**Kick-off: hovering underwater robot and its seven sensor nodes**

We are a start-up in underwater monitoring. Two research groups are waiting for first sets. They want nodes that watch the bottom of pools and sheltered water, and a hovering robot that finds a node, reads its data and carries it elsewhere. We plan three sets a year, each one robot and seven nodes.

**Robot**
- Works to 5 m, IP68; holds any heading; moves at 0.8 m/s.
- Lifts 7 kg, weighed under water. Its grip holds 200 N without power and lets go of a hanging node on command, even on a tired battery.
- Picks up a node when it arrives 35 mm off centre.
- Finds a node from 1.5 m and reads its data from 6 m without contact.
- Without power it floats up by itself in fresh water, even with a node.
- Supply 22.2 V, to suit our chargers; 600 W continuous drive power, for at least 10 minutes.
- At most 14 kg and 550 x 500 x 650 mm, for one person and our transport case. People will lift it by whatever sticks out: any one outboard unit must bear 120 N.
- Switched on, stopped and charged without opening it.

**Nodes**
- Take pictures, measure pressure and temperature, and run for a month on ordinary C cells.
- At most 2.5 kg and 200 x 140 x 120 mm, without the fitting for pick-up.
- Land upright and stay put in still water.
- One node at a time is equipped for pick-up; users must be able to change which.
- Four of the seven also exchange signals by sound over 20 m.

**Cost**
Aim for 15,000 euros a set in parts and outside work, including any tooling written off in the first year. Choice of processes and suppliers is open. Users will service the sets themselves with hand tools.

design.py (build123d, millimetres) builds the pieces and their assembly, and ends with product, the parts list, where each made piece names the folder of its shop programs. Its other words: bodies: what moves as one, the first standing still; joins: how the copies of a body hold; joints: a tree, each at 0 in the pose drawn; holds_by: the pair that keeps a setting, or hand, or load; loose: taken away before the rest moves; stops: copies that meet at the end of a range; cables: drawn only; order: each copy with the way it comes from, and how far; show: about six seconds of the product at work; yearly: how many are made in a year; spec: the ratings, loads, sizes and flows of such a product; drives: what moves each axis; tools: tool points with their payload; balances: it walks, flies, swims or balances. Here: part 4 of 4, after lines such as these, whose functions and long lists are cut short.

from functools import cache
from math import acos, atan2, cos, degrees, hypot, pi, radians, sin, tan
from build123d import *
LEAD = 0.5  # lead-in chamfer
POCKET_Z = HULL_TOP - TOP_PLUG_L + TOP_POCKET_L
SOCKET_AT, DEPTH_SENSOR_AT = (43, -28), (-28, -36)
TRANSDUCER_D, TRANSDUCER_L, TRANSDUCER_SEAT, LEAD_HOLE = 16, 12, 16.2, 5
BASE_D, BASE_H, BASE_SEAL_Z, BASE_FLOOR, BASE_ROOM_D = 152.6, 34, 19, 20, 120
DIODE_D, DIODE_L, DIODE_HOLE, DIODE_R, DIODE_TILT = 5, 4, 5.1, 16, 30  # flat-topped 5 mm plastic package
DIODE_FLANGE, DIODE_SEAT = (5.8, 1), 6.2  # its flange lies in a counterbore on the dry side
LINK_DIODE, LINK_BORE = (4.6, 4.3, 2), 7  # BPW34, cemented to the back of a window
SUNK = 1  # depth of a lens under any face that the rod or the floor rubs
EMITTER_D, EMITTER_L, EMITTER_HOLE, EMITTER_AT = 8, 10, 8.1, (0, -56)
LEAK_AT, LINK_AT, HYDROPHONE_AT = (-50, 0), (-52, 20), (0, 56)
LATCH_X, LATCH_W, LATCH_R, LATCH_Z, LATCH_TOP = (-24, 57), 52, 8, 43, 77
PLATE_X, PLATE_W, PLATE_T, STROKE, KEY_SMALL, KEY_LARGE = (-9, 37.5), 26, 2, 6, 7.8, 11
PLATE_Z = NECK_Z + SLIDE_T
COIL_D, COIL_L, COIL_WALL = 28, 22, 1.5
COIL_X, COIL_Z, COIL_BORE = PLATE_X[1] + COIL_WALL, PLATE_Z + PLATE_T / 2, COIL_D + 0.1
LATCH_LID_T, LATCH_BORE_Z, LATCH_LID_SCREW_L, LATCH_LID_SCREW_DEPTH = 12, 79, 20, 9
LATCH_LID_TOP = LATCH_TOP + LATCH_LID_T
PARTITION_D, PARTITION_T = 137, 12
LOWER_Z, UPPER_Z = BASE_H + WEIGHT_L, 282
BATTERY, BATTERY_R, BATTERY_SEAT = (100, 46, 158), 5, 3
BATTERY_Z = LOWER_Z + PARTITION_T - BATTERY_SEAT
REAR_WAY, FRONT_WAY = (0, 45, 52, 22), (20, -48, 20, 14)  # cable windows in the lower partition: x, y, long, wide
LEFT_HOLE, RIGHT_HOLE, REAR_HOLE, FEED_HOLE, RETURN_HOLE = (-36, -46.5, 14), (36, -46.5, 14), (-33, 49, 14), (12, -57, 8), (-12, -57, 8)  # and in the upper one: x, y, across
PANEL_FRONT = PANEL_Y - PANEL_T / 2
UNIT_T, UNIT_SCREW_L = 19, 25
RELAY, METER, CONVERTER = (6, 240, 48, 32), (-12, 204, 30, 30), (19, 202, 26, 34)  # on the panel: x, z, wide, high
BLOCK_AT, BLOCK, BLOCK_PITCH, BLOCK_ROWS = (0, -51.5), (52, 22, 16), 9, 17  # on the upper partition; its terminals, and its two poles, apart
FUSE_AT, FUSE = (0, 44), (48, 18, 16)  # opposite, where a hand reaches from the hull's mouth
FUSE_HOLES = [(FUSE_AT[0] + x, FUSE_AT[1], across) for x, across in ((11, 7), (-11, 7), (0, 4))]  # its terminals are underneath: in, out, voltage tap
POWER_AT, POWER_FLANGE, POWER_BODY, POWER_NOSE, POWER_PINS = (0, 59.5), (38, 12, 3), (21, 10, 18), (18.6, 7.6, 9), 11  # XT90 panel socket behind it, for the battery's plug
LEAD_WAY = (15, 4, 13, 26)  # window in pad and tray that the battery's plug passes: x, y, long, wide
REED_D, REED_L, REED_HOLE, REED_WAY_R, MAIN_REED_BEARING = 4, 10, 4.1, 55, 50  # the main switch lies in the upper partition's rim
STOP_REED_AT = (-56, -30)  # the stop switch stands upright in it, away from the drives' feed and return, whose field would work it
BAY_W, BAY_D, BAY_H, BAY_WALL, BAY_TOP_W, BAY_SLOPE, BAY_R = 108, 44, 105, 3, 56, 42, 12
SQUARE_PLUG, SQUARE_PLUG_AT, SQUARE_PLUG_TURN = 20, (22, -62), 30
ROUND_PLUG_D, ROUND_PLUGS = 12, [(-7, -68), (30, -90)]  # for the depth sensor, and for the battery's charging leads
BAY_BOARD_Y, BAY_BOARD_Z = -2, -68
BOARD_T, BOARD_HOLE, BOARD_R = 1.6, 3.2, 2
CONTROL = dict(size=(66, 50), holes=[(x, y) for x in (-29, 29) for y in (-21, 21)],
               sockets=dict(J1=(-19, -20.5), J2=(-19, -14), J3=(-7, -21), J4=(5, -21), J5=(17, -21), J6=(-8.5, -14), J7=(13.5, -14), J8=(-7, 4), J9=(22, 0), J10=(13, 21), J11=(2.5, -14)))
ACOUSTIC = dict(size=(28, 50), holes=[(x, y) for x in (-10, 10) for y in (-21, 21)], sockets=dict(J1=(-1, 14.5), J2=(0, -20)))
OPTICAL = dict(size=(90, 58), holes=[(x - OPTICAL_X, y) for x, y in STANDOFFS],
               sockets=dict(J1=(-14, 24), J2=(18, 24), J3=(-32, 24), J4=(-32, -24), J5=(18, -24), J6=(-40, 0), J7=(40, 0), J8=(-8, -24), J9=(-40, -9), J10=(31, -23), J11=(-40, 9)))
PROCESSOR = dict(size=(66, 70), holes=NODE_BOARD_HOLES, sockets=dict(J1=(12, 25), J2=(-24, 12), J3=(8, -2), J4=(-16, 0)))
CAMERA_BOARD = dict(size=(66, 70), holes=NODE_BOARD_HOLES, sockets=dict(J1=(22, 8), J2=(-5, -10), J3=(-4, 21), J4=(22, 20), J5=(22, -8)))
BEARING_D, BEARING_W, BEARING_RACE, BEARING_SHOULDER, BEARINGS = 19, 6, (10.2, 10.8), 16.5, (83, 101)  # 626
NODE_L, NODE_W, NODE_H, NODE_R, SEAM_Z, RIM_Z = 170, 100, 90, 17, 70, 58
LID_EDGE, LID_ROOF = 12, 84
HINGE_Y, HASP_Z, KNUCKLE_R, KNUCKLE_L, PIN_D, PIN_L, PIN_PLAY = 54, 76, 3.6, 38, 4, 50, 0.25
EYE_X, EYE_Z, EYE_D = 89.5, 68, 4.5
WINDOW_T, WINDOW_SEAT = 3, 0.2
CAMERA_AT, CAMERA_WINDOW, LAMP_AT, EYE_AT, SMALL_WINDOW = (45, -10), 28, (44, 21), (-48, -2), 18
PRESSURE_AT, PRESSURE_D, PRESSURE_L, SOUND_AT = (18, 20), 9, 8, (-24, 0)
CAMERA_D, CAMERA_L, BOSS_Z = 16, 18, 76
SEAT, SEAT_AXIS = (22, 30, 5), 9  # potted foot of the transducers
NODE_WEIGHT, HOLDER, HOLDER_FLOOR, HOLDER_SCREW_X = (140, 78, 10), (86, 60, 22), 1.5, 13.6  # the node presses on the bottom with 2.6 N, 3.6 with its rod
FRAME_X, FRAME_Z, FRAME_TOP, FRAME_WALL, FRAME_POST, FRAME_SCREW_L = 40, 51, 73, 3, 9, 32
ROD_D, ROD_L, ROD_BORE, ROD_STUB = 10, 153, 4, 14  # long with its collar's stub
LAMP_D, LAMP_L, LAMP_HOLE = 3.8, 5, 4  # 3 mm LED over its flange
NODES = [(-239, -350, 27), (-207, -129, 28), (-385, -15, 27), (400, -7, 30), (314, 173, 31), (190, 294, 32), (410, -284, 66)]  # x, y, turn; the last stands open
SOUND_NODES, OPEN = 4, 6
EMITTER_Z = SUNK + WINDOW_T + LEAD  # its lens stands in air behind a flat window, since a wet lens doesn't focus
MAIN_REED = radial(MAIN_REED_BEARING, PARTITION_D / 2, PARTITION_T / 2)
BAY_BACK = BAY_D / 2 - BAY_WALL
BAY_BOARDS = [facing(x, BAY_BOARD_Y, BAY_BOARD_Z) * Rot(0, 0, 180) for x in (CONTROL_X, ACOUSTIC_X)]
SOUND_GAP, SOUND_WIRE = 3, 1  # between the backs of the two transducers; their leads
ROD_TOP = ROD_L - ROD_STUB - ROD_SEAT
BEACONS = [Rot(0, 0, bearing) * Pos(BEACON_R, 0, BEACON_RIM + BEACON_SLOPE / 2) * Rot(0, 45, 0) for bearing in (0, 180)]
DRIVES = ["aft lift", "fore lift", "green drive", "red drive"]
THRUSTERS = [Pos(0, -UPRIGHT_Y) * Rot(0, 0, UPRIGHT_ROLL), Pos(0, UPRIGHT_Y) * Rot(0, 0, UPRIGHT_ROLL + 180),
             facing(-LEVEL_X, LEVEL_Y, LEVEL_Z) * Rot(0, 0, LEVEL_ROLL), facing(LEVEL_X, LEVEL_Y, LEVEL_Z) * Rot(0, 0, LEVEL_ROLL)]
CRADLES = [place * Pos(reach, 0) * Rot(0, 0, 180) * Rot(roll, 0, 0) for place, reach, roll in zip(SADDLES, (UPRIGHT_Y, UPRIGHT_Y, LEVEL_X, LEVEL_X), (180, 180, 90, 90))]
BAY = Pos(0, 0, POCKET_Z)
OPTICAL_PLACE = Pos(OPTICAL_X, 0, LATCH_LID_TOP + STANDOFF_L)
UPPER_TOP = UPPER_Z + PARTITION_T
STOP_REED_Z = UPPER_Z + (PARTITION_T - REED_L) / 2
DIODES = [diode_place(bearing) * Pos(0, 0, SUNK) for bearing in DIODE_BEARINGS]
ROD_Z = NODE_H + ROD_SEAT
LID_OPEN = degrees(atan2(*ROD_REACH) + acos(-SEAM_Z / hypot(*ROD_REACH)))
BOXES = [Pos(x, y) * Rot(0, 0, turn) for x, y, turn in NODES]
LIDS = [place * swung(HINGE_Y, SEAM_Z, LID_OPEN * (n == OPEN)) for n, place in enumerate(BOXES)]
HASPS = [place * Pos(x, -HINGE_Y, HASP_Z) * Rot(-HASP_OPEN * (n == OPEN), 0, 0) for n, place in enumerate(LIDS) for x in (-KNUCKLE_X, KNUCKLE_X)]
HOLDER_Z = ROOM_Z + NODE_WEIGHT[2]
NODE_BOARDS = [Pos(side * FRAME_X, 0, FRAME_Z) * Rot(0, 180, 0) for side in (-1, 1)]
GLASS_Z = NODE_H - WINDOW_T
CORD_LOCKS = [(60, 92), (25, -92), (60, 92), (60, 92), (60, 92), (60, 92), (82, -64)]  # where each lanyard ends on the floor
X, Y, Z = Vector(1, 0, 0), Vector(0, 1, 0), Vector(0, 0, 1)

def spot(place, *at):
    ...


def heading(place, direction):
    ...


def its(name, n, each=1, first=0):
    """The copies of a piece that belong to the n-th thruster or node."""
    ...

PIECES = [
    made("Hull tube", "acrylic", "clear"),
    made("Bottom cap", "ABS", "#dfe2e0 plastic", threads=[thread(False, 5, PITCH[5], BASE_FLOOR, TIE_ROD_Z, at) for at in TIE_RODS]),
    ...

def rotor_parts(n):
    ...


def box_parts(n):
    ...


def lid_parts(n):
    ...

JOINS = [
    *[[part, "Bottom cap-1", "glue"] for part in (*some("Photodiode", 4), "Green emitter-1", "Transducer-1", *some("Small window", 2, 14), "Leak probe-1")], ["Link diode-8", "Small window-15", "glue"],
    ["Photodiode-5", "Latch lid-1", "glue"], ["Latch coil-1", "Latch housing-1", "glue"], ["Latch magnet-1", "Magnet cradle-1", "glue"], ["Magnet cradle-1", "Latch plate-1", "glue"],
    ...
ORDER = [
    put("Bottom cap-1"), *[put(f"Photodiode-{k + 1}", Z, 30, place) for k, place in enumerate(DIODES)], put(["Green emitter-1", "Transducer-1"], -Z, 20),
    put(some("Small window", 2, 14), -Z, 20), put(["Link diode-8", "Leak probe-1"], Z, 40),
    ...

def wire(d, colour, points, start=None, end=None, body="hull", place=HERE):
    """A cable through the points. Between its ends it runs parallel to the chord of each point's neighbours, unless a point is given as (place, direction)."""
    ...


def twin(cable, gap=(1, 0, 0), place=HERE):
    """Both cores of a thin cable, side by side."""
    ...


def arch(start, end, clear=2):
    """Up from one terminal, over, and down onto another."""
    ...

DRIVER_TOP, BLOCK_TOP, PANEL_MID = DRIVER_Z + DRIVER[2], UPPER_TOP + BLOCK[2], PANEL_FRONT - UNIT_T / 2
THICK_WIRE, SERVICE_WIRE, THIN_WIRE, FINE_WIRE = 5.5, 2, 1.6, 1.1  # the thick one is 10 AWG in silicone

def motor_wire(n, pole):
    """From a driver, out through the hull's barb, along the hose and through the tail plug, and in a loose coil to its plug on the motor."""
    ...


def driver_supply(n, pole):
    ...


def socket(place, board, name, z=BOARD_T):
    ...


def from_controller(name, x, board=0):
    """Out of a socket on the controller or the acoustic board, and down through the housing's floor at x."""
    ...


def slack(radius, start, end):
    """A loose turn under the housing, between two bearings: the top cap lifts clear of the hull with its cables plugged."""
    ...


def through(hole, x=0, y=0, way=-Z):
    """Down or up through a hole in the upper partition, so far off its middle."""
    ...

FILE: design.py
def to_optical(name, *points):
    """Through the points, and down into a socket on the optical board."""
    at = socket(OPTICAL_PLACE, OPTICAL, name)
    return [*points, *arch(points[-1][0], at, 8)[1:]]


def down_to_optical(name):
    at = socket(OPTICAL_PLACE, OPTICAL, name)
    return [(at + Z * 14, -Z), (at, -Z)]


DIODE_BACK = DIODE_L + DIODE_FLANGE[1]


def guidance_lead(n, name, x):
    place, side = DIODES[n], 1 if n < 2 else -1
    back = spot(place, 0, 0, DIODE_BACK)
    level = (Vector(back.X * 1.4, side * 22, LATCH_Z - 4), Vector(back.X / 2, side * 14, 0))
    return twin(wire(FINE_WIRE, "grey", to_optical(name, (back, heading(place, Z)), level, (Vector(x, side * 37, 58), Z))))


def reed_lead(side):
    """From the back of the main switch, up its way in the upper partition."""
    place = Pos(0, 0, UPPER_Z) * MAIN_REED
    mouth = spot(place, 0, side, REED_WAY_R - PARTITION_D / 2) + Z * PARTITION_T / 2
    return [(spot(place, 0, side, -REED_L - LEAD), heading(place, -Z)), (mouth, Z)]


def node_cables(n):
    box, lid = BOXES[n], LIDS[n]
    name = f"node {n + 1}"
    on_lid = dict(body="node lid" if n == OPEN else name, place=lid)
    processor = lambda plug, z=0: socket(NODE_BOARDS[0], PROCESSOR, plug, z)
    camera = lambda plug: socket(NODE_BOARDS[1], CAMERA_BOARD, plug, 0)
    sensors = [((*CAMERA_AT, GLASS_Z - LEAD - CAMERA_L), camera("J2")), ((*LAMP_AT, GLASS_Z - LEAD - EMITTER_L), camera("J3")), ((*PRESSURE_AT, NODE_H - PRESSURE_L), camera("J4")),
               ((*EYE_AT, GLASS_Z - LINK_DIODE[2]), processor("J3"))]
    cables = [core for ends in sensors for core in twin(wire(FINE_WIRE, "grey", list(ends), -Z, -Z, **on_lid), X, lid)]
    cables += twin(wire(THIN_WIRE, "#c82828", [(processor("J2"), Z), (Vector(0, 10, FRAME_Z + 16), X), (camera("J1"), -Z)], **on_lid), Y, lid)
    if n < SOUND_NODES:
        cables += [wire(SOUND_WIRE, "black", [((SOUND_AT[0] + s * SOUND_WIRE, 0, z), -Z) for z in (NODE_H + SEAT_AXIS, LID_ROOF)] + [(processor("J4") + X * s, -Z)], **on_lid) for s in (-1, 1)]
    if n == OPEN:
        lamps = [[((0, 0, ROD_Z + ROD_TOP - SUNK - LAMP_L), -Z)]]
        lamps += [[(spot(Pos(0, 0, NODE_H) * place, 0, 0, -LAMP_L), heading(place, -Z)), ((x, 0, NODE_H + 2), -Z)] for place, x in zip(BEACONS, (1.2, -1.2))]
        for start, side in zip(lamps, (0, 1, -1)):  # each lamp has a pair of the socket's pins
            cables += twin(wire(0.7, "white", [*start, ((1.2 * side, 0, NODE_H - ROD_STUB), -Z), ((9, 2 * side - 4, FRAME_Z + 12), (2, -1, -1.2)), (camera("J5") + Y * 3 * side, -Z)], **on_lid), Y, lid)
    for pole, colour in ((1, "#c82828"), (-1, "black")):
        pad = processor("J1", BOARD_T) + Y * pole
        rise = [((-HOLDER[0] / 2, 27 + pole, HOLDER_Z + 12), -X), ((pad.X, pad.Y, HOLDER_Z + 23), Z)]
        if n == OPEN:
            cable = wire(1.2, colour, [*rise, ((pad.X + 14 - 8 * pole, 22, SEAM_Z + 8), Z)], body=name, place=box)
            cable["through"] += wire(1.2, colour, [(pad - Z * 10, Z), (pad, Z)], **on_lid)["through"]
        else:
            cable = wire(1.2, colour, [*rise, (pad, Z)], body=name, place=box)
        cables.append(cable)
    x, y = CORD_LOCKS[n]
    s = 1 if y > 0 else -1
    strands = [[(x + 10, y + k * s * 2, 4), (max(x + 30, 92 + 5 * k), y - s * (14 - 4 * k), 3), (98 + 2 * k, s * (40 + 2 * k), 12), (95 + 2 * k, -s * k * 14, 50)] for k in (-1, 1)]
    cables.append(wire(3, "black", [*strands[0], ((EYE_X, s * 3, EYE_Z), -Y * s), ((EYE_X, -s * 3, EYE_Z), -Y * s), *strands[1][::-1]], X, -X, name, box))
    return cables


# Supply rails
#   On and off, 1 mA: main switch - the on-off input of the battery's protection board, which cuts every rail below. A magnet on the hull's back works it.
#   Drives, 22.2 V, 28 A, 60 A at peak: battery - XT90 plug and socket - 70 A fuse - power sensor - 100 A relay - 100 A terminal block, all in 10 AWG;
#     then a 15 A fuse and 16 AWG leads to each of four 15 A drivers - a red and a black wire in its hose - two bullet plugs - a 7 A motor.
#   Service, 22.2 V, 4 A at peak: socket - 5 A fuse - converter, and on to the optical board (J10), whose bridge pulses the latch coil (3 A) either way. It outlives the drives' fuse. A white tap feeds the power sensor's divider.
#   12 V, 0.3 A: converter - controller J1; from there to the acoustic board (J10).
#   Charge, 25.2 V, 3 A: charging socket - square plug - lower round plug - the battery's fused charge port.
#   5 V, 0.3 A: a regulator on the optical board, for the emitter, which a current sink holds to 0.2 A.
#   3.3 V, 0.1 A: a regulator on each board, for processors, compass, gyro, storage, depth and power sensors and amplifiers.
#   Stop, 12 V, 12 mA: controller J7 - stop switch - relay input. A magnet on the hull's left, the watchdog or the leak probe opens the relay, and the robot floats up, with its node if it carries one.
#   Signals: J2 to J5 - drivers; J6 - optical board J1; J8 - square plug - charging socket; J9 - upper round plug - depth sensor; J11 - power sensor; acoustic board J2 - transducer.
#   Each node, 4.5 V, 0.4 A: three cells - 0.5 A resettable fuse on the processor board - camera board - camera, emitter (held to 0.2 A), pressure sensor and rod lamps; link diode and transducers on the processor board.
#     Asleep it takes under 0.1 mA. A watch crystal keeps the time, and wakes it to look and listen for 0.2 s in every 10.
# Plugs are JST PH, but for those that could be mistaken for a neighbour with other pins
#   VH: the optical board's supply. XH: latch coil, the controller's supply. ZH: depth and power sensors, the robot's emitter, the lead between a node's boards, rod lamps.
PLUG_Y = -BAY_D / 2 - 8
SQUARE_AT = Vector(SQUARE_PLUG_AT[0], PLUG_Y, POCKET_Z + SQUARE_PLUG_AT[1])
ROUND_AT, CHARGE_AT = [Vector(x, PLUG_Y - 3, POCKET_Z + z) for x, z in ROUND_PLUGS]
PLUG_SIDE = Vector(cos(radians(SQUARE_PLUG_TURN)), 0, sin(radians(SQUARE_PLUG_TURN)))
PLUG_END = Vector(-PLUG_SIDE.Z, 0, PLUG_SIDE.X)
METER_END, METER_FOOT, METER_TOP = METER[0] - METER[2] / 2, METER[1] - METER[3] / 2, METER[1] + METER[3] / 2
RELAY_END, RELAY_TOP = RELAY[0] - RELAY[2] / 2, RELAY[1] + RELAY[3] / 2
PLUS_X, MINUS_X = [POWER_AT[0] + s * POWER_PINS / 2 for s in (1, -1)]
BATTERY_TOP, PLUG_TOP, SOCKET_FOOT = BATTERY_Z + BATTERY[2], *[UPPER_TOP + POWER_FLANGE[2] + s * POWER_BODY[2] for s in (1, -1)]
CONVERTER_END, CONVERTER_FOOT, BATTERY_END, BATTERY_FACE = CONVERTER[0] + CONVERTER[2] / 2, CONVERTER[1] - CONVERTER[3] / 2, BATTERY[0] / 2, BATTERY[1] / 2
FUSE_END, LEADS_Z = FUSE_AT[0] + FUSE[0] / 2, UPPER_TOP + 10  # all the battery's leads leave it above the upper partition
CABLES = [
    *[motor_wire(n, pole) for n in range(4) for pole in (1, -1)],
    *[driver_supply(n, pole) for n in range(4) for pole in (1, -1)],
    wire(THICK_WIRE, "#c82848", [((LEAD_WAY[0], 9, BATTERY_TOP), Z), ((LEAD_WAY[0], 10, 325), Z), ((16, 34, 348), Y), ((PLUS_X, POWER_AT[1], PLUG_TOP + 6), -Z), ((PLUS_X, POWER_AT[1], PLUG_TOP), -Z)]),
    wire(THICK_WIRE, "black", [((LEAD_WAY[0], 0, BATTERY_TOP), Z), ((LEAD_WAY[0], 1, 330), Z), ((14, 32, 358), (-0.2, 1, 0)), ((MINUS_X, POWER_AT[1], PLUG_TOP + 12), -Z), ((MINUS_X, POWER_AT[1], PLUG_TOP), -Z)]),
    wire(THICK_WIRE, "#c82848", [((PLUS_X, POWER_AT[1], SOCKET_FOOT), -Z), ((-2, 59, 232), -Z), ((13, 49, 213), (3, -2, 0)), ((28, 39, 232), Z), *through(FUSE_HOLES[0], way=Z)]),
    wire(THICK_WIRE, "#c82848", [*through(FUSE_HOLES[1]), ((-22, 42, 232), (-0.5, 0, -1)), ((-47, 40, 204), (-1, -0.7, -0.9)), ((-61, 0, 180), (0, -1, -0.3)), ((-46, -41, 169), (1, -0.6, -0.1)),
                                 ((-30, PANEL_MID - 1, 169), X), ((METER[0], PANEL_MID, METER_FOOT), Z)]),

    wire(THICK_WIRE, "#c82848", [((METER_END, PANEL_MID - 2, METER[1]), -X), ((METER_END - 18, PANEL_MID - 1, (METER[1] + RELAY[1]) / 2), Z), ((METER_END, PANEL_MID - 2, RELAY[1]), X), ((RELAY_END, PANEL_MID - 2, RELAY[1]), X)]),
    wire(THICK_WIRE, "#c82848", [((FEED_HOLE[0], PANEL_MID - 5, RELAY_TOP), Z), *through(FEED_HOLE, way=Z)]),
    wire(THICK_WIRE, "black", [((MINUS_X, POWER_AT[1], SOCKET_FOOT), -Z), ((-24, 57, 254), (-1, -0.3, -0.2)), ((-49, 38, 252), (-0.7, -1, 0)), ((-61, 0, 252), -Y), ((-49, -39, 252), (0.7, -1, 0)),
                               ((-29, -56, 257), (1, -0.3, 0.4)), *through(RETURN_HOLE, way=Z)]),
    wire(THIN_WIRE, "white", [*through(FUSE_HOLES[2]), ((12, 33, 262), (1, 0, -0.6)), ((44, 43, 232), (1, -0.3, -0.8)), ((62, 0, 208), (0, -1, -0.2)), ((48, -45, 204), (-1, -1, -0.1)), ((14, -63, 201), -X),
                              ((METER[0] + 8, PANEL_FRONT - UNIT_T, METER[1] - 3), Y)]),
    *[wire(FINE_WIRE, "grey", [*reed_lead(side), ((28 - side, 34 + side, LEADS_Z), (-1, -1, 0)), ((24 - 2 * side, BATTERY_FACE, LEADS_Z), -Y)]) for side in (-1, 1)],
    wire(SERVICE_WIRE, "#c82848", [((FUSE_END, 50, UPPER_TOP + 4), X), (47, 41, UPPER_TOP + 4), (58, 14, UPPER_TOP + 3), (58, -16, UPPER_TOP + 3), ((48, -40, UPPER_TOP + 6), (-1, -1, 0)), *through(RIGHT_HOLE, 4, 1),
                                   ((44, -42, 226), -Z), ((CONVERTER_END, -40, 214), -X)]),
    wire(SERVICE_WIRE, "black", [((BLOCK_AT[0] + BLOCK[0] / 2, -43, UPPER_TOP + 8), X), *through(RIGHT_HOLE, -2, 3.5), ((42, -46, 220), -Z), ((CONVERTER_END, -44, 209), -X)]),
    *twin(wire(SERVICE_WIRE, "#c82848", [((FRONT_WAY[0], FRONT_WAY[1], CONVERTER_FOOT), -Z), ((FRONT_WAY[0], FRONT_WAY[1], LOWER_Z), -Z), (28, -33, 127), *down_to_optical("J10")])),
    *twin(wire(THIN_WIRE, "white", [*from_controller("J1", 33), *slack(46, -25, -400), (30, -48, 378), ((31, -54, 335), -Z), *through(RIGHT_HOLE, -1, -3.5), ((43, -49, 212), -Z), ((CONVERTER_END, -49, 198), -X)]), Y),
    wire(THIN_WIRE, "#7040a0", [*from_controller("J7", 0), *slack(30, 30, -410), (-12, -27, 394), (-46, -27, 390), ((*STOP_REED_AT, 350), -Z), ((*STOP_REED_AT, STOP_REED_Z + REED_L), -Z)]),
    wire(THIN_WIRE, "#7040a0", [((*STOP_REED_AT, STOP_REED_Z), -Z), ((-46, -40, 272), (1, -0.4, 0)), ((-14, -43, 272), X), ((0, PANEL_MID - 4, RELAY_TOP), -Z)]),
    wire(THIN_WIRE, "black", [*from_controller("J7", -3), *slack(34, 35, -420), (-22, -42, 386), ((-30, -53, 338), -Z), *through(LEFT_HOLE, 1, -4.5), ((-14, PANEL_MID, RELAY_TOP), -Z)]),
    wire(2.5, "grey", [*from_controller("J11", 13), *slack(22, 0, -420), (-26, -44, 380), ((-34, -53, 338), -Z), *through(LEFT_HOLE, -3, -2.5), ((-27, -38.5, 250), -Z), ((METER_END + 4, -38.5, METER_TOP), -Z)]),
    wire(2.5, "black", [*from_controller("J2", -35, 1), *slack(60, 150, -190), (-42, 44, 372), ((-37, 52, 335), -Z), *through(REAR_HOLE, -3, 3), ((-32, 46, 252), (0.2, 0, -1)), (-14, 54, 200), ((0, 52, LOWER_Z), -Z),
                        ((*HYDROPHONE_AT, BASE_FLOOR), -Z), ((*HYDROPHONE_AT, SUNK + TRANSDUCER_L), -Z)]),
    wire(THIN_WIRE, "#e8b070", [*from_controller("J2", 29), *slack(26, -25, -370), (14, -14, 388), ((0, -7, DRIVER_TOP), -Z)]),
    wire(THIN_WIRE, "#a03070", [*from_controller("J3", 22), *slack(38, -15, -240), (4, 16, 384), ((0, 7, DRIVER_TOP), -Z)]),
    wire(THIN_WIRE, "#b09060", [*from_controller("J5", -6), *slack(54, 40, -130), (-59, -10, 402), (-52, 2, 388), (-34, 9, 378), ((-30, 9, DRIVER_TOP), -Z)]),
    wire(THIN_WIRE, "#d04030", [*from_controller("J4", 10), *slack(42, 5, -290), (36, 12, 386), ((30, 9, DRIVER_TOP), -Z)]),
    *twin(wire(2, "#c82848", [*from_controller("J6", 17), *slack(50, -5, -215), (-26, 48, 365), *through(REAR_HOLE, 2, -1), ((-27, 50, 232), (0.1, 0, -1)), ((-12, 47, LOWER_Z), -Z), *down_to_optical("J1")])),
    *[core for name in ("J8", "J9") for pad in [socket(BAY * BAY_BOARDS[0], CONTROL, name, 0)] for core in twin(wire(THIN_WIRE, "grey", [pad - Y * (BAY_BOARD_Y + BAY_BACK - 3), pad]))],
    *twin(wire(THIN_WIRE, "grey", [(socket(BAY * BAY_BOARDS[0], CONTROL, "J10"), Y), ((-16, 15, POCKET_Z - 51), -X), (socket(BAY * BAY_BOARDS[1], ACOUSTIC, "J1"), -Y)]), Z),
    *twin(wire(THIN_WIRE, "#c82848", [((SQUARE_AT.X + 5, 3 - BAY_BACK, SQUARE_AT.Z), Y), ((28.5, -7, 449), -Z), ((CHARGE_AT.X, 3 - BAY_BACK, CHARGE_AT.Z), -Y)])),
    *twin(wire(THIN_WIRE, "#c82848", [(CHARGE_AT + X * (ROUND_PLUG_D / 2 + 1), X), ((49, -34, 424), (0.3, 0, -1)), *slack(57, -60, -340), ((58, -19, 375), -Z), ((59, -16, 316), -Z), ((BATTERY_END, -12, LEADS_Z), -X)]), Y),
    wire(4, "white", [((*SOCKET_AT, POCKET_Z), -Z), ((45, -28, 504), (0.4, 0, -1)), ((58, -27, 474), -Z), ((44, -29, 454), (-1, 0, 0.05)), (SQUARE_AT + PLUG_SIDE * SQUARE_PLUG / 2 - PLUG_END * 9, (-1, 0, 0.4))]),
    *twin(wire(2, "#8aa830", [((SOCKET_AT[0] - 4, SOCKET_AT[1], POCKET_Z), -Z), ((14, -33, 500), (-1, 0, -0.7)), (SQUARE_AT + PLUG_END * SQUARE_PLUG / 2, -PLUG_END)]), Y),
    wire(3, "#a8a8a8", [((*DEPTH_SENSOR_AT, POCKET_Z), -Z), ((-40, -34, 502), (-1, 0, -0.7)), ((-54, -30, 482), -Z), ((-34, -33, 460), (1, 0, -0.2)), (ROUND_AT - X * (ROUND_PLUG_D / 2 + 1), X)]),
    *[core for n, (name, x) in enumerate((("J2", 26), ("J3", -24), ("J4", -24), ("J5", 26))) for core in guidance_lead(n, name, x)],
    *twin(wire(FINE_WIRE, "grey", to_optical("J6", ((0, 0, LATCH_BORE_Z + SUNK + DIODE_BACK), Z), ((-7, 0, LATCH_LID_TOP + 3), -X), ((-34, 0, LATCH_LID_TOP + 3), -X), (Vector(-42, 0, LATCH_LID_TOP + 11), Z))), Y),
    *twin(wire(1.8, "#c82828", to_optical("J7", (Vector(COIL_X + COIL_L - 2, 0, COIL_Z + COIL_D / 2), Z))), Y),
    *twin(wire(FINE_WIRE, "grey", to_optical("J11", (Vector(*LINK_AT, SUNK + WINDOW_T + LINK_DIODE[2]), Z))), Y),
    *twin(wire(FINE_WIRE, "#c82848", to_optical("J8", ((*EMITTER_AT, EMITTER_Z + EMITTER_L), Z), (Vector(*EMITTER_AT, 60), Z)))),
    *twin(wire(FINE_WIRE, "grey", to_optical("J9", (Vector(LEAK_AT[0], -6, BASE_FLOOR + 3), Z))), Y),
    *[cable for n in range(len(NODES)) for cable in node_cables(n)],
]

NODE_BODIES = {f"node {n + 1}": box_parts(n) + its("Cord lock", n) + (lid_parts(n) + its("Node latch", n, 2)) * (n != OPEN) for n in range(len(NODES))}
OPEN_HASPS = dict(zip(("near latch", "far latch"), zip(its("Node latch", OPEN, 2), HASPS[2 * OPEN:])))
SPEED = 2200 * 6  # degrees a second on 22.2 V, which gives 35 N of thrust

product = {
    "name": "Hovering underwater robot with sensor nodes",
    "yearly": 3,
    "pieces": {name: entry for row in PIECES for name, entry in row.items()},
    "bodies": {"hull": ["Hull tube-1"], **{name: rotor_parts(n) for n, name in enumerate(DRIVES)}, "latch": ["Latch plate-1", "Magnet cradle-1", "Latch magnet-1"],
               **NODE_BODIES, "node lid": lid_parts(OPEN), **{name: [copy] for name, (copy, _) in OPEN_HASPS.items()}},
    "joins": JOINS,
    "joints": [
        *[{"name": name, "type": "hinge", "on": "hull", "moves": name, "at": spot(place, 0, 0, BEARINGS[1]), "axis": heading(place, Z)} for name, place in zip(DRIVES, THRUSTERS)],
        {"name": "latch", "type": "slide", "on": "hull", "moves": "latch", "at": [0, 0, COIL_Z], "axis": -X, "range": [0, STROKE]},
        *[{"name": name, "type": "slide", "on": "hull", "moves": name, "at": place.position, "axis": Z, "range": [0, 20], "loose": True}
          for name, place in zip(NODE_BODIES, BOXES)],  # the nodes stand free on the floor, with no tie to the hull
        {"name": "node lid", "type": "hinge", "on": f"node {OPEN + 1}", "moves": "node lid", "at": spot(BOXES[OPEN], 0, HINGE_Y, SEAM_Z), "axis": heading(BOXES[OPEN], X), "range": [0, LID_OPEN], "holds_by": "hand"},
        *[{"name": name, "type": "hinge", "on": "node lid", "moves": name, "at": place.position, "axis": heading(place, X), "range": [-137, 75], "holds_by": "hand"} for name, (_, place) in OPEN_HASPS.items()],
    ],
    "stops": [{"joint": "latch", "at": at, "between": ["Latch plate-1", "Latch housing-1"]} for at in (0, STROKE)],
    "drives": [*[{"joint": name, "by": [f"Gearmotor-{n + 1}", f"Gearmotor shaft-{n + 1}"], "rated": 0.4, "peak": 0.9, "speed": SPEED} for n, name in enumerate(DRIVES)],  # at 6.5 A, and at the driver's 15 A
               {"joint": "latch", "by": ["Latch coil-1", "Latch magnet-1"], "rated": 5, "peak": 10, "speed": 100}],  # net push when open and when shut; unpowered, the magnet clings with over 5 N
    "tools": [{"on": "Latch plate-1", "at": [0, 0, PLATE_Z + PLATE_T], "payload_kg": 7}],
    "balances": True,
    "cables": CABLES,
    "order": ORDER,
    "show": [
        {"move": {"node lid": LID_OPEN}, "seconds": 1},
        {"move": {"aft lift": 1080, "fore lift": -1080}, "seconds": 1, "steady": True},
        {"move": {"green drive": 1080, "red drive": -1080}, "seconds": 1, "steady": True},
        {"move": {"green drive": 1800, "red drive": -360}, "seconds": 0.8, "steady": True},
        {"move": {"aft lift": 360, "fore lift": -360, "latch": STROKE}, "seconds": 0.8},
        {"move": {"latch": 0}, "seconds": 0.4},
        {"move": {"aft lift": 1800, "fore lift": -1800}, "seconds": 1.2, "steady": True},
    ],
    "spec": {"grams": 11000 + len(NODES) * 2000,  # the robot's 11 kg, and an estimate of 2 kg for each node
             "volts": 22.2, "watts": 600, "ip": 68,
             "loads": [{"on": "Latch plate-1", "newtons": 200, "way": -Z, "at": [0, 0, PLATE_Z + PLATE_T]},  # the latch's rating
                       {"on": "Motor can-4", "newtons": 120, "way": Z, "at": CRADLES[3].position}]},  # the robot is lifted by one thruster
}
